# Brief: radio-controlled stunt dog

**What and why**
- Children of six and up own cars that only drive. Retailers want a character that also does tricks.
- The product is a radio-controlled toy dog: an eight-wheel stunt car on four swinging arms. Its eyes light up, it makes sounds and it gives off visible mist. A child can pose its ears.

**What it must do**
- Lie flat, stand up and raise its body at least 50 mm; hold any pose with the motors off.
- Turn its arms through full circles, without limit.
- Drive at 0.6 m/s on level hard floors; climb a 15° ramp; spin on the spot, lying or standing.
- Climb a 40 mm step.
- Survive a child holding any arm or wheel.
- Play for 20 minutes at a mean 5.5 W from a 3.7 V rechargeable supply, charged outside the toy.
- Hold 8 ml of water for the mist.

**Limits**
- Lying flat: within 350 × 210 × 125 mm, ears in any position, to pass under a sofa.
- Ready to run: 700 g at most.
- Indoor use, with dust, hair and water spilt while filling.
- EN 71-1 and EN 62115.
- Must obey our existing 2.4 GHz hand transmitter.

**Business**
- 100,000 a year.
- Factory cost of US$12 or less, without transmitter, for a US$40 shelf price.
- We are a toy maker with a toolroom, plastics and rubber moulding, presswork, die casting, painting, printing, sewing and electronics assembly. Outside suppliers cover turned and formed metal, springs, motors, cells, fasteners and packaging.

The designer's answer:

**What the arms have to lift**

I work at the 700 g limit, so the toy weighs 6.9 N. The body must rise 50 mm. If a wheel sits on each hip axis and another at the end of each arm, all eight touch the floor when the arms lie flat, and the arm's length becomes the lift. I take 57 mm wheels and 63 mm arms. That leaves 6 mm between the two wheels of one arm. With the hips 130 mm apart, an arm turning inward passes the other hip wheel with 10 mm to spare. Standing with the arms 23° off plumb, the body rises 63 × cos 23° = 58 mm.

Rising from flat, each pair of arms carries half the weight at 63 mm: 3.45 × 0.063 = 0.217 N m. The worst case is a pair that carries the whole toy as it rears up, at 0.43 N m. Feet that scrub on the floor add to this. For the 620 g that I expect, I estimate 0.49 N m, still to be tested.

One motor for each pair is enough, since both arms of a pair can move together. Four separate swing motors would add two motors and two bridges for poses that nobody asked for. A plain spur train would need current to hold a pose, so I use a single-start worm. Its lead angle is only 4.8°, so it locks as long as friction stays above about 0.08. The whole reduction is 42 × 4.2 × 3 = 529:1. Rated at 0.5 N m, the arms ask 0.5 / 529 = 0.95 mN m of the motor before losses. At a third efficiency that is 2.8 mN m, against a stall torque of 5 from a size 130 motor. With no load the arms turn at 23 rpm.

A child will hold an arm, so a toothed clutch sits on the cross shaft that joins the two arms. Its spring reaches about 20 N as the teeth climb their 45° flanks at a mean radius of 6.2 mm. With greased friction and the last 3:1 stage, 20.3 × 6.2 × 1.5 × 3 gives about 0.57 N m at the arms. If one arm alone is held, its last gear takes all of that: 0.57 / 0.0144 = 40 N on a tooth. This pair therefore gets module 0.8, rounded roots and teeth shifted outward. The arm's gear and pivot are one nylon piece.

**Driving a wheel at the end of an arm that never stops turning**

A motor in each arm would need slip rings, and a 130 motor is 15 mm over its flats while the arm is 11.5 mm thick. So the motors stay in the body, one a side. The drive leaves through the hollow arm pivot on a 3.5 mm square steel shaft, which also carries the hip wheel. In the arm, gears of 15, 23, 23, 23 and 15 teeth at module 0.75 span exactly 63 mm. Three idlers between equal end gears make hip and foot wheel turn the same way at the same speed. No wire enters an arm.

In the body, 10:36, 10:42 and 14:32 teeth give 34.6:1, and two idlers each way reach the hips. At 12,000 rpm the wheels turn at 347 rpm, or 1.04 m/s unloaded. On the flat I expect a motor to draw 0.4 A against 1.4 A stalled, which leaves about 0.7 m/s. A 15° ramp takes 6.9 × sin 15° = 1.8 N. The rated 0.05 N m a side gives 2 × 0.05 / 0.0285 = 3.5 N.

**Spinning on the spot with eight wheels down**

Lying flat, the wheels stand 65 and 128 mm fore and aft of the middle, but only 77 mm to each side. Plain rubber tyres would have to be dragged sideways. At a friction of 0.8 that resists the turn with up to 5.5 × 0.097 = 0.53 N m, and the rated drive gives only 3.5 × 0.077 = 0.27. So each wheel carries free rollers set tangent to its rim. One row of four leaves gaps of about 51° between tyres. A second row, turned by 45°, closes them to about 6°, over which the wheel drops only 0.03 mm. The price is 64 rollers in each toy.

Each roller is a TPE tyre stretched over a PP core whose own stubs are the axle, which saves 64 steel pins. ABS plates close over the stubs with a screw in each spoke tip. The square shaft sets the stagger of the rows, so they cannot go on wrongly.

**One drive unit, closed before the body is**

All four motors, the worms and the clutches sit between two identical plates. The wheel gears and the last swing stage run on the backs of the plates, under two identical covers. Each cover guides two arm pivots in plain bores almost 17 mm long, and its spigots sit in collars split between the body shells. Wheel loads therefore go through the covers into the shells, not through gear pins.

At 100,000 a year every solid plastic or rubber piece is moulded: ABS for shells and cases, acetal for the other gears. That asks for draft, walls near 1.2 mm and cored-out gears. The wheel shafts are headed from steel wire. The battery bay fits between the gearbox plates, which keeps the belly 20.5 mm below the hip axes.

**Current, water and leads**

A mean 5.5 W at 3.7 V is 1.5 A, so 20 minutes takes 0.50 Ah. That is the whole rated charge of a 0.5 Ah cell of size 14500. Four motors starting together draw 5.9 A, hence a 15 C cell, 20 AWG leads and an XT30 pair. The small slide switch works only the gate of a transistor. The door's screw is captive, as a toy's battery door needs. Charging outside the toy is met: the cell unplugs at the XT30 pair and lifts out through the door.

Boiling 1 ml of water a minute would take about 43 W. A 16 mm piezo disc on a wick needs 1.3 W, so I choose that. The tank is welded to its cover and holds about 10 ml. An upstand round its opening turns spilt water away, a silicone duct carries the mist out through the rump, and the belly has a drain.

The main board sits on the gearbox lid, which keeps leads out of the swing gears. The switch's and the head's plugs have three and four poles, so neither can enter a motor's socket. Lamp and speaker leads pass through the neck.

**Assembly and service**

Wheel rows, clutches and motors with their pinions are made up on the bench. The drive unit is closed, fitted with arms and board, and tested in the open. It then drops into the lower shell, the leads are plugged in, and the back with head and tank goes on with six screws from below. The wheels follow, each held by one screw, so they come off for clearing hair without opening the body. The cell and its door go in last.

**Check against the brief**

The model that follows does not yet have two changes named below, the angle sensors and the larger cell, and must not be released without them.

- **Size:** met. Flat it is 313 × 183 × 96 mm, or 110 mm high with the ears turned up, within 350 × 210 × 125 mm.
- **Mass:** to be tested. I expect 620 g, but the mouldings could bring it to about 690 g, just under the limit. They must then lose whatever the sensors and the larger cell add beyond 700 g.
- **Lift:** met, at 58 mm standing splayed and 63 mm with the arms plumb, against 50 mm.
- **Held pose:** to be tested, since grease may bring the worm's friction near the 0.08 at which it lets go. If it creeps, the worm must be made thicker, which lowers its lead angle.
- **Full circles:** to be tested for each pair alone. Turning right round takes about 0.49 N m at 620 g but 0.55 at 690 g, and the clutch slips at 0.57. Missed if both pairs swing inward together: the foot wheels meet and the clutches slip. Each pair needs an angle sensor on one arm's pivot, so that the controller can keep one pair out of the other's way; where the two sensors fit and what they cost has to be worked out.
- **Speed:** to be tested. It is about 0.7 m/s at 3.7 V, but would fall to about 0.55 m/s as the cell nears 3 V. So the controller ends play when the cell gives only 3.3 V in steady driving, where 0.55 + 0.15 × 0.3 / 0.7 = 0.61 m/s is left. That is only 2% above the need and rests on a guessed current, so the speed there must be measured, and the cut-off raised if it falls short.
- **Ramp:** to be tested. The drive gives 3.5 N against 1.8 N, but the free rollers give little sideways hold.
- **Spin on the spot:** to be tested, lying and standing. The same rollers let the toy drift sideways on a slope; if that takes it off the ramp, their stubs need more friction.
- **40 mm step:** to be tested. The foot axle can rise 63 mm above the hip, but the belly's skids clear the floor by only 6.7 mm when flat. The arm moves that lift the belly over the edge have to be worked out.
- **Held arm or wheel:** to be tested. The clutch slips at 0.57 N m, and the controller cuts a blocked motor after 2 s. The margin over 0.49 N m is narrow and depends on the grease. Should the clutch slip too early, it needs a stiffer spring, and the last gears' load must be worked out again.
- **20 minutes:** missed, even with a new cell. The cell's rated charge just equals the need, with nothing in reserve for high current or age, nor for the charge still in it when play ends at 3.3 V. A cell with more charge must go in, enough to last 20 minutes before the cut-off; its size and bay have to be worked out, and its extra mass may use up the last 10 g below the limit.
- **Water:** met, at about 10 ml against 8 ml. Only narrow gaps guard the hips, so puddles are out.
- **Mist, dust, hair and spills:** to be tested: whether the mist can be seen, and whether dust or hair at the rollers, or water spilt in filling, stops a drive.
- **Eyes, sound and ears:** met, with two LEDs, a 27 mm speaker and ears held by friction rings.
- **Transmitter, EN 71-1 and EN 62115:** to be tested.
- **US$12 at 100,000 a year:** not costed. Four identical motors, shared plates and covers, plain bearings and moulded axles serve it. The 64 spoke screws, the two angle sensors and the larger cell work against it.

design.py (build123d, millimetres) builds the pieces and their assembly, and ends with product, the parts list, where each made piece names the folder of its shop programs. Its other words: bodies: what moves as one, the first standing still; joins: how the copies of a body hold; joints: a tree, each at 0 in the pose drawn; stops: copies that meet at the end of a range; couples: gears, screws, belts and cables; followers: pushed along until they touch; rolls: how it runs on the floor; cables: drawn only; order: each copy with the way it comes from, and how far; show: about six seconds of the product at work; along: threaded on before the wire is fixed; yearly: how many are made in a year; spec: the ratings, loads, sizes and flows of such a product; drives: what moves each axis. Part 1 of 3:

FILE: design.py
"""Eight-wheel swing-arm stunt dog. x across, the face looks to -y, z up.

Body pieces are built about the middle between the hip axes, with the shells' seam at z = 0.
Drive pieces are built with their axes along z, which points out of the dog's flank.
"""
import functools
import math

from build123d import *


# Axes
HIP_Y = 65
ARM = 63
SPLAY = 23
WHEEL_R = 28.5
HIP_Z = WHEEL_R + ARM * math.cos(math.radians(SPLAY))

# Mouldings and screws
WALL = 1.2
DRAFT = 1.0
BOSS_DRAFT = 0.6
PRESS = 0.08  # interference on the diameter or across flats
SMALL, SMALL_LONG, SMALL_PILOT, SMALL_CLEAR, SMALL_WELL = 2, 6, 1.65, 2.3, 4.3  # tapping screw 2 x 6
LARGE, LARGE_LONG, LARGE_PILOT, LARGE_CLEAR, LARGE_WELL = 2.6, 10, 2.2, 3.0, 5.6  # tapping screw 2.6 x 10
PIN, PIN_LONG, PIN_BORE = 2, 16, 2.15  # ISO 2338 2 x 16 gear pin

# Body: rows of y, half width, height of the back
BARREL = [(-55, 43.4, 38), (-42, 44, 39.3), (-3, 44, 39.5), (17, 43.6, 34.8), (55, 42.3, 34.5), (86, 41, 34.5), (99, 38.8, 33.2)]
SHOULDER_Y, SHOULDER_ROUND, RUMP_Y, BELLY = -52.5, 1.5, 97, -20.5
BILGE_Z, BILGE_IN = -7.5, 10
CHEST_HALF, CHEST_Y, CHEST_CORNER, CHEEK_Y = 33.5, -96.5, (27.8, -94.6), -83
NECK = [(8, 0.6, 0.2), (26, 1.2, 7), (34, 9, 13)]  # height, drawn in, drawn back
BUSTLE_HALF, BUSTLE_Y = 20, 104.5
COLLAR = [(14.2, 28), (14, 40.5), (13.2, 40.9), (13, 47), (12, 48)]  # radius, x
COLLAR_BORE, COLLAR_RELIEF, COLLAR_STOP, COLLAR_MOUTH = 11.4, (12.7, 39.2), 46.3, 9.6
COLLAR_FLARE = [(13, 40.6), (15, 40.9), (14.7, 42.2), (13, 43.6)]  # the rear collars' blend into the flanks: radius, x
KNUCKLE_AT, KNUCKLE_D, KNUCKLE_TOP = (34.4, -57.6), 6.6, 19.5  # the round boss on each front collar
PAD_AT, PAD_SIZE, BEAD_Y, BEAD_HIGH, PAD_PROUD = (26.5, 5), (30, 8), 6, 12, 0.6
KICK_PAD = (24, 36, -7)  # y from, y to, z down to
BODY_SCREWS = [(s * x, y, z) for x, y, z in ((21, -87.5, 8), (36.6, -20, 12), (27.5, 88, 12)) for s in (1, -1)]
LIP_HIGH, LIP_THICK, LIP_Y = 1.5, 1.0, (-40, -5)
GATE_PAD, BELLY_GATE = (0, -31), (20, 0)  # under the nape and on the belly
PORT_D, DRAIN_D, DRAIN_Y = 13, 2.5, 100.5  # mist port in the rump and the drain under it

# Battery bay for a wrapped 14500 cell, door and switch
BAY_HALF, BAY_Y, BAY_TOP = 10.9, 32, -3.4
DOOR_HALF, DOOR_Y, DOOR_THICK, DOOR_SCREW = 12.2, (-40.3, 35), WALL, (7, -36.2)
DOOR_TONGUE, DOOR_RIBS, DOOR_RIB_HIGH = 5, [(-3.6, -19), (9.8, 1.2 - BAY_Y)], 4  # ribs: x, y from
DOOR_WELL, DOOR_BOSS, DOOR_SEAT, DOOR_BOSS_TOP = 4.4, 6.8, BELLY + 1.7, BELLY + 2.9  # the screw's head lies below the belly's face
CAPTIVE_LONG, CAPTIVE_WAIST = 8, (1.45, 4.8)  # captive M2 screw: its thread is run through the door's small hole, where its waist then floats
INSERT, INSERT_Z = (3, 4), DOOR_SEAT + CAPTIVE_WAIST[1] - 0.3  # M2 brass insert, heat-set from inside on to a ledge, against which the screw draws it
CELL_D, CELL_LONG, CELL_AT = 14.6, 52, (3.2, 5.5)
CELL_Z, CELL_PAD = BAY_TOP - CELL_D / 2, (5.6, 24, 2)
XT30, XT30_BODY, XT30_NOSE, XT30_PITCH = (5.2, 10.2), (9.8, 6.4), 6, 5  # section; lengths of the shrouded and the other half; depth of mating
XT30_AT = (-7.6, -9, CELL_Z - CELL_D / 2 + XT30[1] / 2)  # the mated pair lies on edge beside the cell, and lifts out on its leads
LEAD_HOLE, LEAD_AT = (11, 6), (-4.8, 1.5)  # the supply lead's way through lid and bay roof; its plug passes
SWITCH_AT, SWITCH_Z, SWITCH_SIZE, SWITCH_TRAVEL = (-8, -44.8), BELLY + DOOR_THICK + WALL, (5.6, 10.6, 5), 3
SWITCH_PLATE, SWITCH_PITCH, SWITCH_HOLE, KNOB, KNOB_LONG = (19.5, 0.4), 15, 2.2, 3, 3.2
GUARD_HALF, GUARD_HIGH = 3.1, 1.3  # two skids stand prouder than the knob

# Head: rows of y and z of the crown, lean of the section, half widths of top, shoulder and skirt, drop to the shoulder
HOOD = [(-124.3, 34.9, 40, 21.5, 32.3, 33.8, 14), (-108, 49, 30, 22.3, 32.6, 34.8, 14), (-90, 59.2, 18, 23.2, 33.2, 35.5, 14),
        (-68, 65.6, 6, 24.8, 33.8, 35.8, 13.5), (-44, 67.4, 0, 25.5, 34.3, 36, 13), (-14, 66.2, 0, 25.5, 34.3, 36, 13)]
HOOD_CROWN, HEAD_WALL = 1.2, 1.45
FACE_TILT, FACE_AT, RIM_PROUD = 40, (0, -112.6, 23.5), 0.4
JAW = [(-95.5, 3), (-66, 18.5), (-55.5, 25), (-53.5, 36.2)]  # lower edge of the head: y, z
NAPE_AT, NAPE_LEAN = (-37.5, 36.2), 30
BROW_HALF, BROW_Y, BROW_PROUD = 11.2, (-109, -77.5), 0.6
SCOOP_AT, SCOOP_TILT, SCOOP_HALF, SCOOP_LONG = (0, -94.6, 53.5), 14, 6.2, 14
BROW_DOTS, CROWN_DOTS = (7.4, -80.5), (12, -49)
GRILLE_Z, GRILLE_HALF, GRILLE_Y = 65.4, 16, (-45, -26.6)
SLOTS, SLOT_PITCH, SLOT_WIDE, SLOT_LONG = 14, 2.3, 1.0, 16.5
SPEAKER_D, SPEAKER_THICK, SPEAKER_Y = 27, 5, -43
HEAD_SCREWS = [(s * x, y) for x, y in ((19, -74), (21, -45.5)) for s in (1, -1)]
NECK_TOP, NECK_HOLE, NECK_HOLE_D = 40, (-16, -61), 12
FACE_THICK, FACE_CHIN = 1.5, -21.5
NOSE_D, NOSE_PLAY, NOSE_RING_D, NOSE_RING_HIGH, NOSE_HIGH = 20.6, 0.2, 28, 2.6, 3.4
LAMP_AT, LAMP_RING_D, STUD_AT, STUD_D = (20.5, 6.3), 9, (15.9, -10), 6
LAMP_BOARD, LAMP_BOARD_Z, LAMP_SCREW_X, LAMP_WIRE_X, LED_LEGS = (47, 8, 1.2), -4.3, 10.3, 1.5, 2.54
EAR_AT, EAR_SEAT, EAR_ANGLE = (-79.5, 47), 34.9, 6
EAR_SWING = (-269.5, 48.5)  # the lobe meets the shoulder from above and from the front
EAR_LONG, EAR_WIDE, EAR_DROP, EAR_THICK = 43.5, 30, 12.2, 8.6
EAR_RIM, EAR_DOME, EAR_PANEL = 0.4, 8.5, (6.8, -8, -22.5)  # half width of the panel, y from, y to
EAR_PEG, EAR_GRIP, EAR_PAD, EAR_RIB = 7, 6.6, 12.4, 1.1
EAR_RING, EAR_GLAND = 1.5, (9.4, 2)  # the gland squeezes the O-ring 20%
EAR_NECK, EAR_FORK, EAR_BUTTON = 4.4, 1.7, 1.5  # a fork on the head base holds each peg by its neck

# Back: bosses, tank cover, filler
BOSS_AT, BOSS_FLOOR, BOSS_TOP = (25.8, 5.6), 29.5, 42.3
BOSS_FOOT, BOSS_CROWN = (9.4, 7.2), (5.9, 5.6)  # half axes
COVER = [(33, 24.2, 47.5, 101), (36, 22.9, 48.5, 100.3), (39, 19.9, 50.5, 98.6)]  # z, half width, y from, y to
COVER_Z, COVER_TOP, COVER_WALL = COVER[0][0], COVER[-1][0], 1.8
COVER_NOTCH, COVER_SCREW, COVER_SCREW_Z = (11.8, 92), (15.6, 61.5), COVER_Z - WALL - 0.5
FILLER_Y, FILLER_D, TETHER_Y, TETHER_WIDE = 71, 10.8, 53, 5
CAP_D, CAP_Z, CAP_THICK = 13.6, 43.8, 2
VENT_D, VENT_Z = 0.8, CAP_Z - 1  # lets air into the tank as the water goes
RAMP_Y, RAMP_HALF, LATCH_HALF = 30, 23.6, 6
TANK = [(7.2, 10.9, 70.6, 89.3), (17, 11.3, 70.3, 89.6), (COVER_TOP - COVER_WALL, 11.8, 62.5, 90)]  # z, half width, y from, y to
TANK_WALL, UPSTAND, UPSTAND_TOP = 1.3, 1.1, COVER_Z + 1.7  # the upstand turns spilt water off over the rump
MIST_Z, DISC_D, DISC_THICK, WICK_D, WICK_LONG = 13, 16, 0.8, 7, 11  # 16 mm mist disc
SEAT_D, SEAT_Y, SEAT_DEEP, SEAL_THICK, SEAL_BEAD = 18.6, 90.4, 4.5, 1.0, 0.25
NOZZLE_BORE, NOZZLE_END, DISC_LEADS = 10, SEAT_DEEP + 1, 6.6
WICK_SPRING = dict(wire=0.4, outer=6, active_coils=5, free_length=11, fitted_length=7.4)

# Main board
BOARD, BOARD_AT = (58, 40, 1.0), (0, -24, 29)
BOARD_SCREWS = [(s * 25.5, y) for y in (-16.5, 16.5) for s in (1, -1)]
# Sockets: where the mouth lies on the board's edge, its turn from facing -y, and the number of poles
PORTS = {"front swing": ((18.5, -20), 0, 2), "right drive": ((29, -7), 90, 2), "mist": ((29, 9.5), 90, 2), "rear swing": ((10.5, 20), 180, 2), "left drive": ((3.5, 20), 180, 2),
         "switch": ((-29, -7.4), 270, 3), "head": ((-17.6, -20), 0, 4)}
SUPPLY_PADS, SUPPLY_PITCH = (-6.4, 16.8), 4.6
PH_SIZE, PH_PITCH, PH_PINS, PH_DEEP, PH_PROUD, PH_TAIL = (3.9, 7.6, 4.8), 2, 6.25, 4.6, 2.2, 3.4  # JST PH side-entry sockets and their plugs; the first size is the width beyond the poles
SUPPLY_WIRE, MOTOR_WIRE, THIN_WIRE = 1.6, 0.9, 0.6  # 20, 26 and 30 AWG

# Gearbox, with u along the body, v up and z outward; gears, clutches and bores run in silicone grease
CASE_IN, CASE_FACE, CASE_OUT, CASE_WALL = 12.6, 14, 30.4, 1.1
CASE_END, CASE_LOW, CASE_HIGH = 82.3, -17.3, 23.6
LAYERS = [(14.5, 17.1), (17.9, 20.5), (21.3, 24.3), (25.1, 29)]
END_PLAY = 0.25
FINE, MIDDLE, COARSE, HEAVY = 0.5, 0.6, 0.75, 0.8  # modules
PINION, FIRST, SECOND, CENTRE, IDLER, WHEEL_GEAR, ARM_IDLER = 10, 36, 42, 14, 32, 15, 23  # teeth of the wheel drive
WORM_WHEEL, CLUTCH, CROSS, SLEEVE = 42, 42, 12, 36  # teeth of the swing drive
SHIFT, THINNING = 0.3, 0.15  # profile shift of pinions and arm sleeves; backlash, in modules
ROOT_ROUND = 0.38  # radius at the tooth roots of the swing drive's last pair, in modules
CROSS_FACE = 5.2  # the cross pinion's teeth span the sleeve's through its end play
WHEEL_RATIO = FIRST / PINION * SECOND / PINION * IDLER / CENTRE
SWING_RATIO = WORM_WHEEL * CLUTCH / PINION * SLEEVE / CROSS
WORM_R, WORM_LONG, WORM_GAP = 3, 12, 2.1
MOTOR_D, MOTOR_FLAT, MOTOR_LONG, MOTOR_SHAFT = 20, 15, 25, 7.5  # size 130 motor
MOTOR_NOSE, MOTOR_TAIL = (6.15, 1.6), (10, 2)  # its bearing bosses, after the FA-130
MOTOR_TAGS, MOTOR_RPM, MOTOR_FACE = (9.1, 3, -21.8), 12000, CASE_IN - 0.1
SHAFT_AF, SHAFT_CORNERS, SHAFT_HEAD_D, SHAFT_HEAD = 3.5, 4.5, 5.5, 1.2  # the wheels' square shafts
CROSS_AF, CROSS_LONG, HUB_D, HUB_BORE, JOURNAL_LONG = 3, 55.6, 7, 7.2, 3
SCAR_RELIEF_D, SCAR_RELIEF = 7.4, 0.2  # in the covers, clear of the gate's scar on each cross pinion's end
CLUTCH_Z, CLUTCH_D, CLUTCH_TEETH, CLUTCH_LIFT, CLUTCH_FLANK, CLUTCH_PILOT = (3.6, 7.1), 16, 6, 1.2, 45, 5.6
CLUTCH_PILOT_END = CLUTCH_Z[0] - 1.4
CLUTCH_SPRING = dict(wire=0.9, outer=8, active_coils=5, free_length=17, fitted_length=12.6)  # greased, it slips at 0.57 N m on the arms; turning them right round takes 0.49
SLEEVE_D, SLEEVE_BOLTS, SLEEVE_DOG, SPIGOT_D = 18, 6.3, 52, 22.5
CASE_SCREWS = [(s * u, v) for u, v in ((29, -13), (72, 19.2)) for s in (1, -1)]
CASE_SCREW_Z = 25
PILLARS = [(29, 19), (86, -9)]
LID_HALF, LID_Z, LID_WALL, LID_HOOD, LID_SKIRT = CASE_IN - 0.1, 24.5, 1.1, 13.8, 1.5  # underside of the deck; radius over the clutch gears; lower edge of the ends
LID_TAB_U, LID_TAB, LID_WING, LID_NOTCH = 34, 4, 4.2, (7.6, 24.4, 4.4)  # the notches let out the wheel motors' leads: x from, y, width


def step(at, length, angle):
    return (at[0] + length * math.cos(math.radians(angle)), at[1] + length * math.sin(math.radians(angle)))


IDLER_PITCH = COARSE * IDLER
IDLERS_U = [HIP_Y - 2 * IDLER_PITCH, HIP_Y - IDLER_PITCH]
SECOND_AT = (0, -math.sqrt((COARSE * (CENTRE + IDLER) / 2) ** 2 - IDLERS_U[0] ** 2))
FIRST_AT = step(SECOND_AT, FINE * (PINION + SECOND) / 2, 81)
MOTOR_AT = step(FIRST_AT, FINE * (PINION + FIRST) / 2, 22)
CROSS_AT = step((HIP_Y, 0), HEAVY * ((CROSS + SLEEVE) / 2 + 2 * SHIFT), 126)
WORM_WHEEL_AT = step(CROSS_AT, MIDDLE * (PINION + CLUTCH) / 2, 223)
SWING_MOTOR_AT = (WORM_WHEEL_AT[0] + 10, WORM_WHEEL_AT[1] - FINE * WORM_WHEEL / 2 - WORM_R)

# Arms: x from the hip to the foot, z outward
ARM_IN, ARM_SEAM, ARM_OUT, ARM_WALL = 49, 57.5, 60.5, 1.25
ARM_HIP_R, ARM_FOOT_R, ARM_HALF, ARM_WAIST = 12.6, 11.5, 13.6, (18, 40)
ARM_GEAR_Z, ARM_POST = (53, 57), 3
ARM_POSTS = [COARSE * ((WHEEL_GEAR + ARM_IDLER) / 2 + k * ARM_IDLER) for k in range(3)]
FOOT_JOURNAL, FOOT_SCREW = 8, step((ARM, 0), 8.5, -45)
ARM_LUGS, ARM_SCREW, ARM_SCREW_Z = [(5, 12), (54, 11.8)], (23.6, -10.4), ARM_OUT - 1.4
ARM_SCREWS = [*ARM_LUGS, ARM_SCREW, FOOT_SCREW]
ARM_PANEL = [(20, 7), (46, 7), (55, 5.2), (68.5, 7)]  # its edge, waisted above the foot
ARM_CROSS_LINES, ARM_TICKS, ARM_RING_PITCH, ARM_LINE = (20, 41), (16, 46), ARM / 4, 0.6

# Wheels
ROWS = (84, 70.5)
ROLLER_AXIS, ROLLER_LONG, ROLLER_PLAY = 21, 23, 0.4
TYRE_LONG, TYRE_WALL, TYRE_GRIP = 19.2, (1.4, 0.8), 0.05  # wall at the waist and at the ends; stretch on the radius
STUB_D, STUB_END, STUB_PLAY, STUB_GAP = 3, 13.5, 0.2, 0.6  # the core's own axle ends; the gap beyond them clears the gate's scar
CORE_RIB, CORE_RIB_R, CORE_PITCH = 0.9, 4.5, 4.7
TREADS, TREAD_LONG, TREAD_WIDE, TREAD_DEEP = 6, 17.6, 6.4, 0.25
TIP_R, SPOKE_R, TIP_HIGH, SPOKE_SCREW_R, SPOKE_HEAD = 20.2, 27.5, 4, 23.6, -3.2
STAR_WAIST, STAR_BLEND, STAR_END, STAR_WALL = 11.3, 21, 25.6, 1.05
HUB_RING_D, HUB_HIGH, HUB_FACE_D, HUB_FACE_Z, HUB_POCKETS, HUB_HOLE = 21.5, 5.2, 18.4, 4.4, 9, 5
SHAFT_END, WHEEL_SEAT, WHEEL_GEAR_END = 81.5, 65, ARM_IN + ARM_WALL + END_PLAY
HIP_SHAFT, FOOT_SHAFT = SHAFT_END - LAYERS[2][0], SHAFT_END - WHEEL_GEAR_END - SHAFT_HEAD - 0.1  # lengths under the head
WHEEL_SCREW_Z = SHAFT_END + 1.5
WHITE, GREEN, BLACK, NATURAL = "#ececf2 plastic", "#4fd21c plastic", "#1c1c1a rubber", "#e9e4d2 plastic"


# ---------------------------------------------------------------- shapes used by many pieces
def tan(degrees):
    return math.tan(math.radians(degrees))


def post(d, z0, z1, at=(0, 0), draft=BOSS_DRAFT):
    """A round boss or hole, d across at z0, narrowing toward z1."""
    plane, high = Plane((*at, z0), x_dir=(1, 0, 0), z_dir=(0, 0, 1 if z1 > z0 else -1)), abs(z1 - z0)
    return Solid.make_cone(d / 2, d / 2 - high * tan(draft), high, plane) if draft else Solid.make_cylinder(d / 2, high, plane)


def hole(d, z0, z1, at=(0, 0)):
    return post(d, z0, z1, at, 0)


def prism(sketch, z0, z1, draft=0.0):
    """The outline at z0, drawn to z1 and narrowing by the draft."""
    high = abs(z1 - z0)
    faces = [face if face.normal_at().Z > 0 else -face for face in sketch.faces()]
    solids = [Solid.extrude_taper(face, (0, 0, high), draft) if draft else Solid.extrude(face, (0, 0, high)) for face in faces]
    solids = [(solid if z1 > z0 else solid.mirror(Plane.XY)).moved(Pos(0, 0, z0)) for solid in solids]
    return solids[0] if len(solids) == 1 else Compound(solids)


def oblong(x0, x1, y0, y1, r=0.0):
    with BuildSketch() as sketch:
        with Locations(((x0 + x1) / 2, (y0 + y1) / 2)):
            RectangleRounded(abs(x1 - x0), abs(y1 - y0), r) if r else Rectangle(abs(x1 - x0), abs(y1 - y0))
    return sketch.sketch


def rib(x0, x1, y0, y1, z0, z1, draft=BOSS_DRAFT, r=0.0):
    return prism(oblong(x0, x1, y0, y1, r), z0, z1, draft)


def figure(points):
    return Face(Wire.make_polygon([Vector(*p) for p in points]))


def across(profile, half=60.0):
    """A side profile of (y, z) points, drawn right across the dog."""
    return Solid.extrude(figure([(-half, y, z) for y, z in profile]), (2 * half, 0, 0))


def turned(profile):
    """A profile of (radius, z) points, turned about z."""
    return Solid.revolve(figure([(r, 0, z) for r, z in profile]), 360, Axis.Z)


def hexagon(flats, z0, z1, angle=0):
    corner = flats / math.sqrt(3)
    return Solid.extrude(figure([(*step((0, 0), corner, angle + 60 * k), z0) for k in range(6)]), (0, 0, z1 - z0))


def square(flats, z0, z1, angle=0, draft=0):
    return rib(-flats / 2, flats / 2, -flats / 2, flats / 2, z0, z1, draft, 0.3).rotate(Axis.Z, angle)


def mouth(d, z, way, at=(0, 0), size=0.35):
    """The lead-in of a hole that opens at z and runs along way."""
    return post(d + 2 * size, z, z + way * size * 1.5, at, 45)


def stacked(rows, r):
    """A solid through rounded oblongs: rows of z, half width, y from, y to."""
    return Solid.make_loft([oblong(-half, half, y0, y1, r).face().outer_wire().moved(Pos(0, 0, z)) for z, half, y0, y1 in rows], ruled=True)


def arch(half, rounds, inset, plane):
    """A symmetric section from its right half, listed from the open side round to the middle; rounds says how far each corner is rounded."""
    points = [Vector(*p) for p in half + [(-x, y) for x, y in half[::-1] if x]]
    rounds = [0, *rounds, *rounds[::-1][not half[-1][0]:], 0]
    hand = 1 if half[-1][1] > half[0][1] else -1
    sides = [(b - a).normalized() for a, b in zip(points, points[1:])]
    inward = [Vector(-s.Y, s.X) * hand for s in [sides[0], *sides, sides[-1]]]
    points = [p + (a + b) * (inset / (1 + a.dot(b))) for p, a, b in zip(points, inward, inward[1:])]
    for k, way in ((0, -sides[0]), (-1, sides[-1])):
        points[k] += way * (1 + inset)
    edges, start = [], points[0]
    for before, corner, after, share in zip(points, points[1:], points[2:], rounds[1:]):
        leg = share * min((before - corner).length, (after - corner).length)
        enter, leave = (corner + (p - corner).normalized() * leg for p in (before, after))
        edges += [Edge.make_line(start, enter), Edge.make_bezier(enter, corner, leave)]
        start = leave
    return plane * Wire([*edges, Edge.make_line(start, points[-1]), Edge.make_line(points[-1], points[0])])


def even(rows, count):
    """Rows at even steps, on curves through the given ones that never overshoot them."""
    rates = [[(v - u) / (b[0] - a[0]) for u, v in zip(a, b)] for a, b in zip(rows, rows[1:])]
    slopes = [rates[0], *([2 * p * q / (p + q) if p * q > 0 else 0 for p, q in zip(a, b)] for a, b in zip(rates, rates[1:])), rates[-1]]
    out = []
    for i in range(count):
        y = rows[0][0] + (rows[-1][0] - rows[0][0]) * i / (count - 1)
        k = sum(y > row[0] for row in rows[1:-1])
        h = rows[k + 1][0] - rows[k][0]
        t = (y - rows[k][0]) / h
        out.append([(1 + 2 * t) * (1 - t) ** 2 * a + t * (1 - t) ** 2 * h * p + t * t * (3 - 2 * t) * b + t * t * (t - 1) * h * q
                    for a, b, p, q in zip(rows[k], rows[k + 1], slopes[k], slopes[k + 1])])
    return out


@functools.cache
def teeth(count, module, shift=0.0, rounded=0.0):
    """Involute teeth of 20 degrees, one on +x. Pinions are shifted outward and topped; their wheels carry the backlash."""
    pitch, angle, pinion = module * count / 2, math.radians(20), shift > 0 and count < 17
    base, root, tip = pitch * math.cos(angle), pitch - module * (1.25 - shift), pitch + module * (0.85 + shift if pinion else 1 + shift)
    thick = math.pi / 2 + 2 * shift * math.tan(angle) - THINNING * (0.3 if pinion else 1.2 if shift < 0 else 0.8)
    involute = lambda a: math.tan(a) - a
    half = lambda r: math.degrees(thick / count + involute(angle) - involute(math.acos(min(base / r, 1))))
    start = base if base - root > 0.3 * module else root
    edges = []
    for k in range(count):
        spot = lambda r, side, ahead=0: step((0, 0), r, (k + ahead) * 360 / count + side * half(r))
        for side in (-1, 1):
            edges.append(Edge.make_three_point_arc(spot(start, side), spot((start + tip) / 2, side), spot(tip, side)))
            if start > root:
                edges.append(Edge.make_line(spot(root, side), spot(start, side)))
        edges += [Edge.make_line(spot(tip, -1), spot(tip, 1)), Edge.make_line(spot(root, 1), spot(root, -1, 1))]
    outline = Face(Wire(edges))
    roots = [corner for corner in outline.vertices() if math.isclose(math.hypot(corner.X, corner.Y), root)]
    return outline.fillet_2d(rounded * module, roots) if rounded else outline


def web_recesses(rim, hub, z0, z1, web=1.5):
    """The two ring recesses that leave a gear a web of even thickness."""
    deep = (z1 - z0 - web) / 2
    return [turned([(hub, z), (rim, z), (rim - 0.2, z + way * deep), (hub + 0.2, z + way * deep)]) for z, way in ((z0, 1), (z1, -1))]


FLANK = {1: Plane.YZ.location, -1: Rot(0, 0, 180) * Plane.YZ.location}  # z out of the left and the right flank
FACE = Plane(FACE_AT, x_dir=(1, 0, 0), z_dir=(0, -math.cos(math.radians(FACE_TILT)), -math.sin(math.radians(FACE_TILT))))
ASTERN = Plane((0, 0, MIST_Z), x_dir=(-1, 0, 0), z_dir=(0, 1, 0))  # z along the mist's way


# ---------------------------------------------------------------- body
def barrel(way, inset):
    """The trunk above (way 1) or below (-1) the seam, less inset all round."""
    sections = []
    for y, half, top in even(BARREL, 17):
        plane = Plane((0, y, 0), x_dir=(1, 0, 0), z_dir=(0, -1, 0))
        if way > 0:
            sections.append(arch([(half, 0), (half - 1.1, top - 2.2), (0, top + 0.3)], [0.55, 0.38], inset, plane))
        else:
            sections.append(arch([(half, 0), (half - 0.3, BILGE_Z), (half - BILGE_IN * 1.3, BELLY - 4)], [0.3, 0.05], inset, plane))
    end = 45 if way > 0 else BELLY + inset
    lean = abs(end) * tan(2)
    with BuildPart() as trunk:
        add(Solid.make_loft(sections))
        add(across([(SHOULDER_Y + inset, 0), (RUMP_Y - inset, 0), (RUMP_Y - inset - lean, end), (SHOULDER_Y + inset + (lean if way > 0 else 7 * lean), end)]), mode=Mode.INTERSECT)
        if way > 0 and not inset:
            fillet(trunk.faces().sort_by(Axis.Y)[0].edges().sort_by(Axis.Z)[1:], SHOULDER_ROUND)
    return trunk.part


def chest_plan(inset, narrow=0.0, back=0.0):
    half, (x, y) = CHEST_HALF - inset - narrow, CHEST_CORNER
    corner, cheek = (x - 0.6 * inset - narrow, y + inset + back), CHEEK_Y + 0.2 * inset + max(back - 7, 0)
    with BuildSketch() as plan:
        with BuildLine():
            Polyline(corner, (half, cheek), (half, SHOULDER_Y + 8), (-half, SHOULDER_Y + 8), (-half, cheek), (-corner[0], corner[1]))
            ThreePointArc((-corner[0], corner[1]), (0, CHEST_Y + inset + back), corner)
        make_face()
        fillet(plan.vertices().filter_by_position(Axis.Y, CHEST_Y, SHOULDER_Y), 4 - inset)
    return plan.sketch


def collars(way, inset):
    """The four half collars that hold the gearbox by its spigots."""
    if inset < WALL:
        profile = [(r - inset, x - (inset if x > COLLAR_STOP else 0)) for r, x in COLLAR]
        profile += [(0, profile[-1][1] + 0.3), (0, COLLAR[0][1])]
    else:
        r, x = COLLAR_RELIEF
        profile = [(r, COLLAR[0][1] - 2), (r, x), (COLLAR_BORE, x + 0.6), (COLLAR_BORE, COLLAR_STOP), (0, COLLAR_STOP + 0.3), (0, COLLAR[0][1] - 2)]
    half = Solid.revolve(figure([(r, 0, z) for r, z in profile]), 180, Axis.Z)
    halves = [(s, u, half) for s in (1, -1) for u in (HIP_Y, -HIP_Y)]
    if not inset:
        halves += [(s, s * HIP_Y, Solid.revolve(figure([(r, 0, z) for r, z in COLLAR_FLARE]), 180, Axis.Z)) for s in (1, -1)]
    return [FLANK[s] * Pos(u, 0) * Rot(0, 0, 0 if way > 0 else 180) * solid for s, u, solid in halves]


def knuckle(side, inset):
    r, shoulder = KNUCKLE_D / 2 - inset, KNUCKLE_TOP - KNUCKLE_D / 2
    with BuildPart() as boss:
        with BuildSketch(Plane.XZ):
            with BuildLine():
                Polyline((0, shoulder + r), (0, 6), (r + 0.2, 6), (r, shoulder))
                TangentArc((0, shoulder + r), (r, shoulder), tangent=(1, 0))
            make_face()
        revolve(axis=Axis.Z)
    return Pos(side * KNUCKLE_AT[0], KNUCKLE_AT[1]) * Rot(0, 0, 90 + 90 * side) * boss.part


def sleeve_mouths():
    return [FLANK[s] * hole(2 * COLLAR_MOUTH, COLLAR_STOP - 2, ARM_IN + 1, (u, 0)) for s in (1, -1) for u in (HIP_Y, -HIP_Y)]


def oval(at, halves, z, grow=0.0):
    return Wire([Edge.make_ellipse(halves[0] + grow, halves[1] + grow, Plane((*at, z)))])


def boss_pocket(side, inset):
    at = (side * (BOSS_AT[0] - 0.6), BOSS_AT[1])
    return Solid.make_loft([oval(at, BOSS_FOOT, BOSS_FLOOR - inset, 0.2 + inset), oval(at, BOSS_FOOT, BOSS_TOP + 2, 0.5 + inset)], ruled=True)


@functools.cache
def upper_skin(inset):
    """The upper body as one solid, less inset all round."""
    z, half, y0, y1 = COVER[0]
    with BuildPart() as skin:
        add(barrel(1, inset))
        neck = [chest_plan(inset, narrow, back).face().outer_wire().moved(Pos(0, 0, high - inset * share))
                for (high, narrow, back), share in zip([(0, 0, 0), *NECK], (0, 0.2, 0.45, 1))]
        add(Solid.make_loft(neck, ruled=True))
        add(rib(inset - BUSTLE_HALF, BUSTLE_HALF - inset, RUMP_Y - 12, BUSTLE_Y - inset, 0, z - inset, DRAFT, 5 - inset))
        add([*collars(1, inset), knuckle(1, inset), knuckle(-1, inset)])
        add([post(LARGE_WELL + 3.4 - 2 * inset, NECK[-1][0] - 4, NECK_TOP - inset, at, DRAFT) for at in HEAD_SCREWS])
        if inset < WALL / 2:
            ramp = [(z - 0.5, RAMP_HALF + 0.5, RAMP_Y - 4, y0 + 3), (COVER[1][0] + 0.4, RAMP_HALF - 2, y0 - 2.5, y0 + 3)]
            add(stacked(ramp, 1))
            add(stacked([(z + 1.9, 5.5, RAMP_Y + 6, y0 + 4), (COVER_TOP, 9, RAMP_Y, y0 + 4)], 2), mode=Mode.SUBTRACT)
        add(rib(-half - 0.2 - inset, half + 0.2 + inset, y0 - 0.2 - inset, BUSTLE_Y + 5, z - inset, 45, -3, 2 + inset), mode=Mode.SUBTRACT)
        add([boss_pocket(s, inset) for s in (1, -1)], mode=Mode.SUBTRACT)
    return skin.part


def flank_pads(side):
    """The raised pad and the upright bead on one flank."""
    with BuildSketch(Plane.YZ) as marks:
        with Locations(PAD_AT):
            SlotOverall(*PAD_SIZE)
        with Locations((BEAD_Y, BEAD_HIGH / 2 + 0.5)):
            SlotOverall(BEAD_HIGH - 1, 3.5, rotation=90)
    with BuildPart() as pads:
        extrude(marks.sketch.moved(Pos(side * (BARREL[3][1] - 4), 0, 0)), 8, dir=(side, 0, 0))
        add(barrel(1, -PAD_PROUD), mode=Mode.INTERSECT)
        add(barrel(1, WALL / 2), mode=Mode.SUBTRACT)
    return pads.part


def make_upper_shell():
    half, front, rear = TANK[-1][1] + 0.6, TANK[-1][2] - 0.6, SEAT_Y + NOZZLE_END + 0.6  # the tank's opening
    cover_screws = [(s * COVER_SCREW[0], COVER_SCREW[1]) for s in (1, -1)]
    with BuildPart() as bosses:
        add([post(5.9, 40, z - 0.8, (x, y)) for x, y, z in BODY_SCREWS])
        add(upper_skin(WALL / 2), mode=Mode.INTERSECT)
    with BuildPart() as shell:
        add(upper_skin(0))
        add(upper_skin(WALL), mode=Mode.SUBTRACT)
        add([flank_pads(s) for s in (1, -1)])
        add([bosses.part, post(5, NECK_TOP - 1, NECK_TOP, GATE_PAD, 10)])
        add([post(5, COVER_Z - WALL / 2, COVER_SCREW_Z, at, 5) for at in cover_screws])
        add([rib(-half - UPSTAND, half + UPSTAND, front - UPSTAND, rear + UPSTAND, COVER_Z - 0.2, UPSTAND_TOP, 3, 2 + UPSTAND), *[post(7.2, COVER_Z - 0.2, UPSTAND_TOP, at, 3) for at in cover_screws]])
        add([post(4.9, UPSTAND_TOP, COVER_Z, at, 3) for at in cover_screws], mode=Mode.SUBTRACT)
        add(rib(-LATCH_HALF, LATCH_HALF, COVER[0][3] + 0.4, BUSTLE_Y - 0.7, COVER_Z - 0.5, COVER_TOP, 3, 0.9))
        add(sleeve_mouths(), mode=Mode.SUBTRACT)
        add([post(LARGE_PILOT, z - 1, z + (17 if y > CHEEK_Y else 10), (x, y)) for x, y, z in BODY_SCREWS], mode=Mode.SUBTRACT)
        add([hole(LARGE_CLEAR, NECK_TOP - 3, NECK_TOP + 1, at) for at in HEAD_SCREWS], mode=Mode.SUBTRACT)
        add(hole(NECK_HOLE_D, NECK[-1][0] - 3, NECK_TOP, NECK_HOLE), mode=Mode.SUBTRACT)
        add([hole(SMALL_CLEAR, BOSS_FLOOR - 2, BOSS_FLOOR + 1, (s * BOSS_AT[0], BOSS_AT[1])) for s in (1, -1)], mode=Mode.SUBTRACT)
        add([hole(SMALL_CLEAR, COVER_Z - 3, COVER_Z + 1, at) for at in cover_screws], mode=Mode.SUBTRACT)
        add(rib(-half, half, front, rear, COVER_Z - 2, UPSTAND_TOP + 1, 0, 2), mode=Mode.SUBTRACT)
        add(ASTERN * hole(PORT_D, BUSTLE_Y - 4, BUSTLE_Y + 1), mode=Mode.SUBTRACT)
    return shell.part


def bay(inset):
    """The battery bay and the rebate of its door, grown by inset."""
    return [rib(-BAY_HALF - inset, BAY_HALF + inset, -BAY_Y - inset, BAY_Y + inset, BELLY - 1, BAY_TOP + inset, DRAFT, 2 + inset),
            rib(-DOOR_HALF - inset, DOOR_HALF + inset, DOOR_Y[0] - inset, DOOR_Y[1] + inset, BELLY - 1, BELLY + DOOR_THICK + inset, DRAFT, 2 + inset),
            post(DOOR_BOSS + 0.5 + 2 * inset, BELLY, DOOR_BOSS_TOP + inset, DOOR_SCREW)]


def wells(inset):
    return [post(LARGE_WELL + 0.6 + 1.5 * inset, BELLY - 1, z - 2.4 + 1.5 * inset, (x, y), 0.55) for x, y, z in BODY_SCREWS]


@functools.cache
def lower_skin(inset):
    """The lower body as one solid, less inset all round."""
    with BuildPart() as chest:
        add(prism(chest_plan(inset), 0, BELLY + inset, DRAFT))
        fillet(chest.faces().sort_by(Axis.Z)[0].edges().filter_by_position(Axis.Y, CHEST_Y - 1, SHOULDER_Y), 2.8 - inset)
    with BuildPart() as skin:
        add(barrel(-1, inset))
        add(chest.part)
        add(rib(inset - BUSTLE_HALF, BUSTLE_HALF - inset, RUMP_Y - 12, BUSTLE_Y - inset, 0, BELLY + inset, DRAFT, 5 - inset))
        add(collars(-1, inset))
        add(bay(inset), mode=Mode.SUBTRACT)
    return skin.part


def tongue_window():
    """The opening at the foot of the bay's rear wall that takes the door's tongue."""
    low = BELLY + WALL
    return across([(BAY_Y - 2, BELLY - 1), (DOOR_Y[1], BELLY - 1), (DOOR_Y[1], low), (DOOR_Y[1] + 4, low), (DOOR_Y[1] + 4, low + 2.4), (BAY_Y - 2, low + 2.4)], DOOR_TONGUE + 0.4)


def lead_hole(z0, z1):
    long, wide = LEAD_HOLE
    return Pos(LEAD_AT) * rib(-long / 2, long / 2, -wide / 2, wide / 2, z0, z1, 0, 1)


def make_lower_shell():
    (sx, sy), (wide, long, high) = SWITCH_AT, SWITCH_SIZE
    floor, flank = BELLY + WALL, BARREL[1][1] - WALL - 0.15
    with BuildPart() as towers:
        add(wells(WALL))
        add(lower_skin(WALL / 2).fuse(rib(-50, 50, -100, 100, -1, 20, 0)), mode=Mode.INTERSECT)
    with BuildPart() as kicks:
        add([rib(s * (flank - 1), s * (flank + 6), *KICK_PAD[:2], 0, KICK_PAD[2], 2) for s in (1, -1)])
        add(barrel(-1, -PAD_PROUD), mode=Mode.INTERSECT)
        add(barrel(-1, WALL / 2), mode=Mode.SUBTRACT)
    with BuildPart() as lips:
        add([rib(s * (flank - LIP_THICK - 0.2), s * (flank + 1.2), LIP_Y[0] - 0.2, LIP_Y[1] + 0.2, -14, 0) for s in (1, -1)])
        add(barrel(-1, WALL / 2), mode=Mode.INTERSECT)
        add([rib(s * (flank - LIP_THICK), s * flank, *LIP_Y, 0, LIP_HIGH, 4) for s in (1, -1)])
    with BuildPart() as shell:
        add(lower_skin(0))
        add(lower_skin(WALL), mode=Mode.SUBTRACT)
        add([towers.part, kicks.part, lips.part])
        (x, y), r, ends = DOOR_SCREW, INSERT[0] / 2 + 1.6, (DOOR_BOSS_TOP + 0.5, INSERT_Z + INSERT[1])
        add([post(2 * r, *ends, DOOR_SCREW), rib(x - r + 0.1, x + r - 0.1, y, -BAY_Y - WALL / 2, *ends), post(5.4, BELLY + 0.2, BELLY - GUARD_HIGH, BELLY_GATE, 20)])
        # ribs in the bay: the cell's front stop and its side saddle, and two that back the battery's plug
        stop, (x, y, z) = CELL_AT[1] - CELL_LONG / 2 - 0.4, XT30_AT
        add(rib(CELL_AT[0] + 3, BAY_HALF + 0.6, stop - 1.3, stop, BAY_TOP + 0.2, BELLY + DOOR_THICK + DOOR_RIB_HIGH + 0.5))
        add(rib(DOOR_RIBS[0][0] - 0.9, DOOR_RIBS[0][0] + 0.3, LEAD_AT[1] + LEAD_HOLE[1], BAY_Y - 3, BAY_TOP + 0.2, CELL_Z + 3.7))
        add([rib(-BAY_HALF - 0.6, x + XT30[0] / 2, y + s * 4 - 0.6, y + s * 4 + 0.6, BAY_TOP + 0.2, z + XT30[1] / 2) for s in (1, -1)])
        # the switch lies on a plinth and on the door's rebate, with its ears on two pegs; its slot outruns the knob by 0.5 each way
        add(rib(sx - wide / 2, sx + wide / 2, sy - SWITCH_PLATE[0] / 2, sy - long / 2 + 1, floor - 0.2, SWITCH_Z))
        peg = (SWITCH_HOLE + PRESS) / 2
        with Locations(*[(sx, sy + s * SWITCH_PITCH / 2, SWITCH_Z) for s in (1, -1)]):
            add(turned([(0, -0.2), (peg, -0.2), (peg, 0.9), (peg - 0.35, 1.3), (0, 1.3)]))
        half, run = KNOB / 2 + 0.4, (KNOB + SWITCH_TRAVEL) / 2 + 0.5
        add(rib(sx - half, sx + half, sy - run, sy + run, BELLY - 1, floor + 1, 0), mode=Mode.SUBTRACT)
        skid = across([(sy - run - 5, BELLY + 0.2), (sy - run - 0.5, BELLY - GUARD_HIGH), (sy + run - 0.8, BELLY - GUARD_HIGH), (sy + run + 0.7, BELLY + 0.2)], 0.7)
        add([Pos(sx + s * (GUARD_HALF + 0.7), 0) * skid for s in (1, -1)])
        add(hole(DRAIN_D, BELLY - 1, floor + 1, (0, DRAIN_Y)), mode=Mode.SUBTRACT)
        add(wells(0), mode=Mode.SUBTRACT)
        for x, y, z in BODY_SCREWS:
            add([hole(LARGE_CLEAR, z - 4, z + 1, (x, y)), hole(5.6, z - 0.8, z + 1, (x, y))], mode=Mode.SUBTRACT)
        add([hole(SMALL_CLEAR, BELLY, INSERT_Z, DOOR_SCREW), mouth(SMALL_CLEAR, DOOR_BOSS_TOP, 1, DOOR_SCREW),
             hole(INSERT[0] - PRESS, INSERT_Z, ends[1], DOOR_SCREW), mouth(INSERT[0] - PRESS, ends[1], -1, DOOR_SCREW, 0.3)], mode=Mode.SUBTRACT)
        add(lead_hole(BAY_TOP - 0.5, BAY_TOP + 2), mode=Mode.SUBTRACT)
        add([*sleeve_mouths(), tongue_window()], mode=Mode.SUBTRACT)
    return shell.part


def make_battery_door():
    top = BELLY + DOOR_THICK
    with BuildPart() as door:
        add(rib(0.25 - DOOR_HALF, DOOR_HALF - 0.25, DOOR_Y[0] + 0.25, DOOR_Y[1] - 0.5, BELLY, top, 3, 1.8))
        add(across([(BAY_Y - 0.5, top - 0.2), (DOOR_Y[1] - 0.7, top - 0.2), (DOOR_Y[1] - 0.6, top + 0.15), (DOOR_Y[1] + 2, top + 0.15), (DOOR_Y[1] + 2, top + 1.2), (BAY_Y - 0.3, top + 1.4)], DOOR_TONGUE))
        add([rib(x - 0.65, x + 0.65, y, BAY_Y - 3, top - 0.2, top + DOOR_RIB_HIGH) for x, y in DOOR_RIBS])
        add(post(DOOR_BOSS, top - 0.2, DOOR_BOSS_TOP, DOOR_SCREW, 3))
        add([hole(DOOR_WELL, BELLY - 1, DOOR_SEAT, DOOR_SCREW), hole(SMALL_PILOT, BELLY, DOOR_BOSS_TOP + 1, DOOR_SCREW)], mode=Mode.SUBTRACT)
    return door.part


def make_cell_pad():
    """Drawn at its free thickness; the door squeezes one against the cell and one against its plug."""
    wide, long, thick = CELL_PAD
    with BuildPart() as pad:
        add(rib(-wide / 2, wide / 2, -long / 2, long / 2, 0, thick, 0, 2))
    return pad.part


def back_boss(inset):
    foot, crown = (BOSS_AT[0] - 0.6, BOSS_AT[1]), BOSS_AT
    low = BOSS_FLOOR - bool(inset)
    rows = [oval(foot, BOSS_FOOT, low, -inset), oval(foot, BOSS_FOOT, BOSS_TOP - 4, -0.5 - inset), oval(crown, BOSS_CROWN, BOSS_TOP - 1.2 - inset, 1.1 - inset), oval(crown, BOSS_CROWN, BOSS_TOP - inset * 1.2, -inset)]
    return Solid.make_loft(rows, ruled=True).moved(Pos(-BOSS_AT[0], -BOSS_AT[1]))


def make_back_boss():
    with BuildPart() as boss:
        add(back_boss(0))
        add(back_boss(1.3), mode=Mode.SUBTRACT)
        add(post(4.3, BOSS_TOP - 1, BOSS_FLOOR))
        add(post(SMALL_PILOT, BOSS_FLOOR, BOSS_TOP - 3), mode=Mode.SUBTRACT)
        add(turned([(3, BOSS_TOP + 0.1), (3.2, BOSS_TOP - 0.6), (4.2, BOSS_TOP - 0.6), (4.4, BOSS_TOP + 0.1)]), mode=Mode.SUBTRACT)
        add(post(3.8, BOSS_TOP + 0.1, BOSS_TOP - 0.7, draft=20), mode=Mode.SUBTRACT)
    return boss.part


# ---------------------------------------------------------------- head
@functools.cache
def hood(inset):
    """The head as one untrimmed solid, less inset all round."""
    sections = []
    for y, z, lean, top, shoulder, skirt, drop in HOOD:
        a = math.radians(lean)
        plane = Plane((0, y, z), x_dir=(1, 0, 0), z_dir=(0, -math.cos(a), -math.sin(a)))
        sections.append(arch([(skirt, -z / math.cos(a)), (shoulder, -drop), (top, -HOOD_CROWN), (0, 0)], [0.45, 0.35, 0.6], inset, plane))
    return Solid.make_loft(sections)


def head_profile():
    """The side outline that trims the head: face, jaw and nape."""
    rim = lambda v: tuple(FACE.from_local_coords((0, v, RIM_PROUD)))[1:]
    nape = (NAPE_AT[0] + 40 * tan(NAPE_LEAN), NAPE_AT[1] + 40)
    with BuildSketch(Plane.YZ.offset(-60)) as side:
        Polygon(rim(30), rim(-26), *JAW[1:], NAPE_AT, nape, (rim(30)[0], nape[1]), align=None)
        fillet(side.vertices().sort_by(Axis.Y)[0], 8)
        fillet(side.vertices().filter_by_position(Axis.X, JAW[3][0] - 0.1, JAW[3][0] + 0.1), 1.5)
    return Solid.extrude(side.sketch.face(), (120, 0, 0))


@functools.cache
def head_skin(inset):
    scoop = Pos(SCOOP_AT) * Rot(SCOOP_TILT, 0, 0)
    half, (y0, y1) = GRILLE_HALF + inset / 2, GRILLE_Y
    with BuildPart() as skin:
        add(hood(inset))
        if not inset:
            add(hood(-BROW_PROUD) & rib(-BROW_HALF, BROW_HALF, *BROW_Y, 40, 70, 0, 2.2))
        add(scoop * stacked([(-inset, SCOOP_HALF + 0.7 * inset, -SCOOP_LONG, 0.6 * inset), (9, SCOOP_HALF + 3 + 1.05 * inset, -SCOOP_LONG - 1, 7 + 1.35 * inset)], 0.5), mode=Mode.SUBTRACT)
        add(stacked([(GRILLE_Z - inset, half, y0, y1 + inset / 2), (GRILLE_Z + 4 - inset, half + 4.5, y0 - 22, y1 + 4 + inset / 2)], 1), mode=Mode.SUBTRACT)
    return skin.part


def ear_pad(side):
    return FLANK[side] * post(EAR_PAD, EAR_SEAT - 7, EAR_SEAT, (side * EAR_AT[0], EAR_AT[1]), 2)


def make_head_shell():
    ceiling, inner = GRILLE_Z - HEAD_WALL, EAR_SEAT - EAR_GRIP + 0.15
    with BuildPart() as fittings:
        add([post(5.8, 68, NECK_TOP + WALL, at) for at in HEAD_SCREWS])
        add([rib(s * inner, s * EAR_SEAT, EAR_AT[0] - 5.2, EAR_AT[0] + 5.2, EAR_AT[1] - 5.2, 62, -BOSS_DRAFT) for s in (1, -1)])
        add(post(SPEAKER_D + 2.6, 67, ceiling - 2.8, (0, SPEAKER_Y)))
        add(head_skin(HEAD_WALL / 2), mode=Mode.INTERSECT)
        add(hole(SPEAKER_D + 0.1, ceiling - 4, 68, (0, SPEAKER_Y)), mode=Mode.SUBTRACT)
    with BuildPart() as head:
        add(head_skin(0))
        add([ear_pad(s) for s in (1, -1)])
        add(head_skin(HEAD_WALL), mode=Mode.SUBTRACT)
        add(head_profile(), mode=Mode.INTERSECT)
        add(fittings.part)
        add([post(LARGE_PILOT, NECK_TOP + 1, 61, at) for at in HEAD_SCREWS], mode=Mode.SUBTRACT)
        for s in (1, -1):
            add(FLANK[1] * hole(EAR_PEG + 0.25, s * (inner - 1), s * 40, EAR_AT), mode=Mode.SUBTRACT)
            add(FLANK[1] * hole(EAR_GLAND[0], s * (EAR_SEAT - EAR_GLAND[1]), s * 40, EAR_AT), mode=Mode.SUBTRACT)
            add(FLANK[1] * mouth(EAR_GLAND[0], s * EAR_SEAT, -s, EAR_AT, 0.3), mode=Mode.SUBTRACT)
        with BuildSketch(Plane.XY.offset(ceiling - 0.01)):
            with Locations((0, GRILLE_Y[1] - 0.8 - SLOT_LONG / 2)), GridLocations(SLOT_PITCH, 1, SLOTS, 1):
                SlotOverall(SLOT_LONG, SLOT_WIDE, rotation=90)
        extrude(amount=4, mode=Mode.SUBTRACT)
        for (x, y), z in ((BROW_DOTS, 62.1), (CROWN_DOTS, 65.5)):
            add([post(2.6, z + 2, z, (s * x, y), 15) for s in (1, -1)], mode=Mode.SUBTRACT)
    return head.part


def head_base_profile():
    """Floor and sloping nape wall, as (y, z) points."""
    foot = NAPE_AT[0] + (NECK_TOP - NAPE_AT[1]) * tan(NAPE_LEAN) - 1
    thick, front = WALL / math.cos(math.radians(NAPE_LEAN)), HEAD_SCREWS[0][1] - 5
    lean = lambda z: foot + (z - NECK_TOP) * tan(NAPE_LEAN)
    return [(front, NECK_TOP), (foot, NECK_TOP), (lean(70), 70), (lean(70) - thick, 70), (lean(NECK_TOP + WALL) - thick, NECK_TOP + WALL), (front, NECK_TOP + WALL)]


def make_head_base():
    """As it goes up into the head, its two forks take the ears' pegs by their necks."""
    (y, z), half, outer, floor = EAR_AT, EAR_NECK / 2 + 0.15, EAR_SEAT - EAR_GRIP, NECK_TOP + WALL
    with BuildSketch(Plane.YZ) as slot:
        with Locations((y, z)):
            Circle(half)
            Polygon((-half, 0), (half, 0), (half + 0.05, 3), (half + 1, 5), (-half - 1, 5), (-half - 0.05, 3), align=None)
    with BuildPart() as base:
        add(across(head_base_profile()))
        add([rib(s * (outer - 6), s * outer, y - 5.2, y + 1, NECK_TOP, floor, 0, 0.8) for s in (1, -1)])
        add(hood(HEAD_WALL + 0.25), mode=Mode.INTERSECT)
        add([rib(s * (outer - EAR_FORK), s * outer, y - 5, y + 5, floor - 0.2, z + 4.5) for s in (1, -1)])
        extrude(slot.sketch, outer + 1, both=True, mode=Mode.SUBTRACT)
        add(rib(-19, 19, *(y + 3 for y in GRILLE_Y), GRILLE_Z - HEAD_WALL - 0.25, 70, 0), mode=Mode.SUBTRACT)
        add([hole(LARGE_CLEAR, NECK_TOP - 1, NECK_TOP + 2, at) for at in HEAD_SCREWS], mode=Mode.SUBTRACT)
        add(hole(NECK_HOLE_D, NECK_TOP - 1, NECK_TOP + 2, NECK_HOLE), mode=Mode.SUBTRACT)
    return base.part

def make_face_plate():
    """z points out of the face."""
    edge = FACE.to_local_coords(hood(HEAD_WALL + 0.08)) & rib(-40, 40, FACE_CHIN, 30, -FACE_THICK, 0, 0)
    ring, nose, lamp, stud = NOSE_RING_D / 2, NOSE_D / 2, LAMP_RING_D / 2, STUD_D / 2
    with BuildPart() as face:
        add(edge)
        add(turned([(nose, -0.2), (ring - 0.2, -0.2), (ring - 0.5, 1.3), (ring - 1.2, 2.2), (ring - 2.2, NOSE_RING_HIGH), (nose + 0.4, NOSE_RING_HIGH), (nose, NOSE_RING_HIGH - 0.4)]))
        for s in (1, -1):
            with Locations((s * LAMP_AT[0], LAMP_AT[1])):
                add(turned([(0, -0.2), (lamp, -0.2), (lamp - 0.4, 1.4), (lamp - 1.1, 2.1), (lamp - 1.8, 2.1), (1.6, 1), (0, 1)]))
                add(hole(3.2, -FACE_THICK - 1, 3), mode=Mode.SUBTRACT)
            with Locations((s * STUD_AT[0], STUD_AT[1])):
                add(turned([(0, -0.2), (stud, -0.2), (stud - 0.3, 1.2), (stud - 0.8, 1.8), (stud - 1.4, 1.8), (stud - 1.9, 0.5), (0, 0.5)]))
            add(post(4.4, 0.2 - FACE_THICK, LAMP_BOARD_Z, (s * LAMP_SCREW_X, LAMP_AT[1])))
            add(hole(SMALL_PILOT, LAMP_BOARD_Z - 1, 1.1, (s * LAMP_SCREW_X, LAMP_AT[1])), mode=Mode.SUBTRACT)
    return face.part


def make_nose():
    r = (NOSE_D - NOSE_PLAY) / 2
    with BuildPart() as nose:
        with BuildSketch(Plane.XZ):
            with BuildLine():
                Polyline((0, NOSE_HIGH), (0, NOSE_HIGH - 1.4), (r - 1.4, NOSE_HIGH - 1.7), (r - 1.3, 0), (r - 0.3, 0), (r, 0.3), (r, NOSE_HIGH - 1), (r - 0.6, NOSE_HIGH - 0.4))
                TangentArc((0, NOSE_HIGH), (r - 0.6, NOSE_HIGH - 0.4), tangent=(1, 0))
            make_face()
        revolve(axis=Axis.Z)
    return nose.part


def ear_skin(inset):
    """An egg-shaped cup; the peg is at the origin and the lobe hangs toward -y."""
    def outline(z, less):
        wide, long = EAR_WIDE / 2 - less, EAR_LONG / 2 - less
        turns = [k * math.pi / 8 for k in range(16)]
        full = lambda c: math.copysign(abs(c) ** 0.85, c)
        return Wire([Edge.make_spline([Vector(wide * full(math.cos(t)) * (1 - 0.1 * math.sin(t)), long * full(math.sin(t)) - EAR_DROP, z) for t in turns], periodic=True, parameters=list(range(17)))])
    high, wide = EAR_THICK - inset, EAR_DOME - inset
    rise = lambda a: (math.sin(a) - math.sin(math.radians(8))) / 0.84
    rows = [(EAR_RIM + (high - EAR_RIM) * rise(a), inset + wide * (1 - math.cos(a))) for a in map(math.radians, (8 - 4 * inset, 32, 55, 78))]
    return Solid.make_loft([outline(z, less) for z, less in rows])


def make_ear():
    half, top, peg, neck = EAR_PANEL[0], EAR_THICK + 0.5, EAR_PEG / 2, EAR_NECK / 2
    button = EAR_GRIP + EAR_FORK + 0.05
    reach = button + EAR_BUTTON
    with BuildSketch() as panel:
        with BuildLine():
            Polyline((-half, EAR_PANEL[2]), (-half, EAR_PANEL[1]), (half, EAR_PANEL[1]), (half, EAR_PANEL[2]))
            EllipticalCenterArc((0, EAR_PANEL[2]), half, 6.5, start_angle=180, arc_size=180)
        make_face()
    with BuildPart() as stem:
        add([rib(-EAR_RIB / 2, EAR_RIB / 2, -30, 12, top, 0.15, 0.55), rib(-16, 16, -EAR_RIB / 2, EAR_RIB / 2, top, 0.15, 0.55)])
        add(turned([(0, 0), (EAR_PAD / 2 - 0.5, 0), (EAR_PAD / 2, 1.5), (28, top - 1), (0, top)]), mode=Mode.INTERSECT)
        add(turned([(0, top), (peg + 0.1, top), (peg, 0), (peg - 0.06, 0.45 - EAR_GRIP), (peg - 0.4, 0.1 - EAR_GRIP), (neck, 0.1 - EAR_GRIP), (neck, -button),
                    (peg - 0.1, -button), (peg - 0.1, 0.5 - reach), (peg - 0.6, -reach), (0, -reach)]))
        add(ear_skin(WALL / 2).fuse(hole(EAR_PAD, -reach, 1)), mode=Mode.INTERSECT)
    with BuildPart() as ear:
        add(ear_skin(0))
        add(ear_skin(-0.5) & prism(panel.sketch, EAR_THICK - 2.5, top + 1))
        add(ear_skin(WALL), mode=Mode.SUBTRACT)
        vent = [(-3.6, -12, top + 0.1), (3.6, -12, top + 0.1), (3, -22, top + 0.1), (-3, -22, top + 0.1)], [(-2.6, -13, top - 0.9), (2.6, -13, top - 0.9), (2.8, -21.8, top - 0.1), (-2.8, -21.8, top - 0.1)]
        add(Solid.make_loft([figure(corners).outer_wire() for corners in vent], ruled=True), mode=Mode.SUBTRACT)
        add(stem.part)
        add(post(2.3, -reach, EAR_THICK - 3.5), mode=Mode.SUBTRACT)
    return ear.part


# ---------------------------------------------------------------- tank and mist
def cover_skin(inset):
    rows = [(z - (1 if inset and not k else inset * k / 2), half - inset * (1 - k / 4), y0 + inset * (1 - k / 4), y1 - inset * (1 - k / 4)) for k, (z, half, y0, y1) in enumerate(COVER)]
    half, y = COVER_NOTCH
    with BuildPart() as skin:
        add(stacked(rows, 2.5 - inset))
        add(across([(y - 2, COVER_TOP + 1 - inset), (y + 12, COVER_TOP - 4.5 - inset), (y + 12, 45), (y - 2, 45)], half + inset), mode=Mode.SUBTRACT)
    return skin.part


def make_tank_cover():
    under, (_, half, y0, y1) = COVER_TOP - COVER_WALL, TANK[-1]
    groove = COVER_TOP - 0.6
    with BuildPart() as cover:
        add(cover_skin(0))
        add(cover_skin(COVER_WALL), mode=Mode.SUBTRACT)
        add(rib(-4.5, 4.5, COVER[0][2] - 3, COVER[1][2] + 0.6, COVER_Z + 2.1, COVER_Z + 3.2, 5, 1.5))
        add(rib(-4.4, 4.4, COVER[0][2], COVER[0][2] + 1.5, COVER_Z, COVER_Z + 2.2, 0))
        lip = TANK_WALL + 0.15
        add(rib(lip - half, half - lip, y0 + lip + 0.6, y1 - lip, under + 0.1, under - 1.2, 5, 1.5).cut(rib(lip + 1 - half, half - lip - 1, y0 + lip + 1.5, y1 - lip - 1, under + 1, under - 2, 0, 0.8)))
        with BuildSketch(Plane.XY.offset(groove)):
            with Locations((0, 77)), GridLocations(2.7, 1, 10, 1):
                SlotOverall(22, 1.2, rotation=90)
            with Locations((0, FILLER_Y)):
                Circle(8, mode=Mode.SUBTRACT)
            with Locations((0, FILLER_Y - 6)):
                Rectangle(15, 12, mode=Mode.SUBTRACT)
            for y, long in ((77, 18), (92.3, 7.5)):
                with Locations((16.8, y), (-16.8, y)):
                    SlotOverall(long, 2, rotation=90)
            with Locations(*[(s * x, y) for s in (1, -1) for x, y in ((12.6, 53.4), (15.8, 54), (13.6, 56.4))]):
                Circle(0.6)
        extrude(amount=1, mode=Mode.SUBTRACT)
        add(turned([(6.2, COVER_TOP - 0.1), (7.3, COVER_TOP - 0.1), (7.1, COVER_TOP + 0.5), (6.3, COVER_TOP + 0.5)]).moved(Pos(0, FILLER_Y)))
        add([hole(FILLER_D, under - 0.5, 45, (0, FILLER_Y)), hole(3, under - 0.5, 45, (0, TETHER_Y))], mode=Mode.SUBTRACT)
        for s in (1, -1):
            at = (s * COVER_SCREW[0], COVER_SCREW[1])
            add(post(4.5, under + 0.2, COVER_Z, at))
            add(hole(SMALL_PILOT, COVER_Z - 1, COVER_TOP - 1.05, at), mode=Mode.SUBTRACT)
    return cover.part


def tether_line(lift=0.0):
    """The strap's arc from the cap to its anchor, as three (y, z) points; lift moves it outward."""
    return [(FILLER_Y - 8.5 + 0.6 * lift, CAP_Z + 0.7 + 0.8 * lift), (TETHER_Y + 3.6 - 0.3 * lift, CAP_Z + 2.4 + lift), (TETHER_Y - lift, COVER_TOP + 3)]


def vent_hole():
    return FLANK[-1] * hole(VENT_D, FILLER_D / 2 - 1.6, FILLER_D, (-FILLER_Y, VENT_Z))
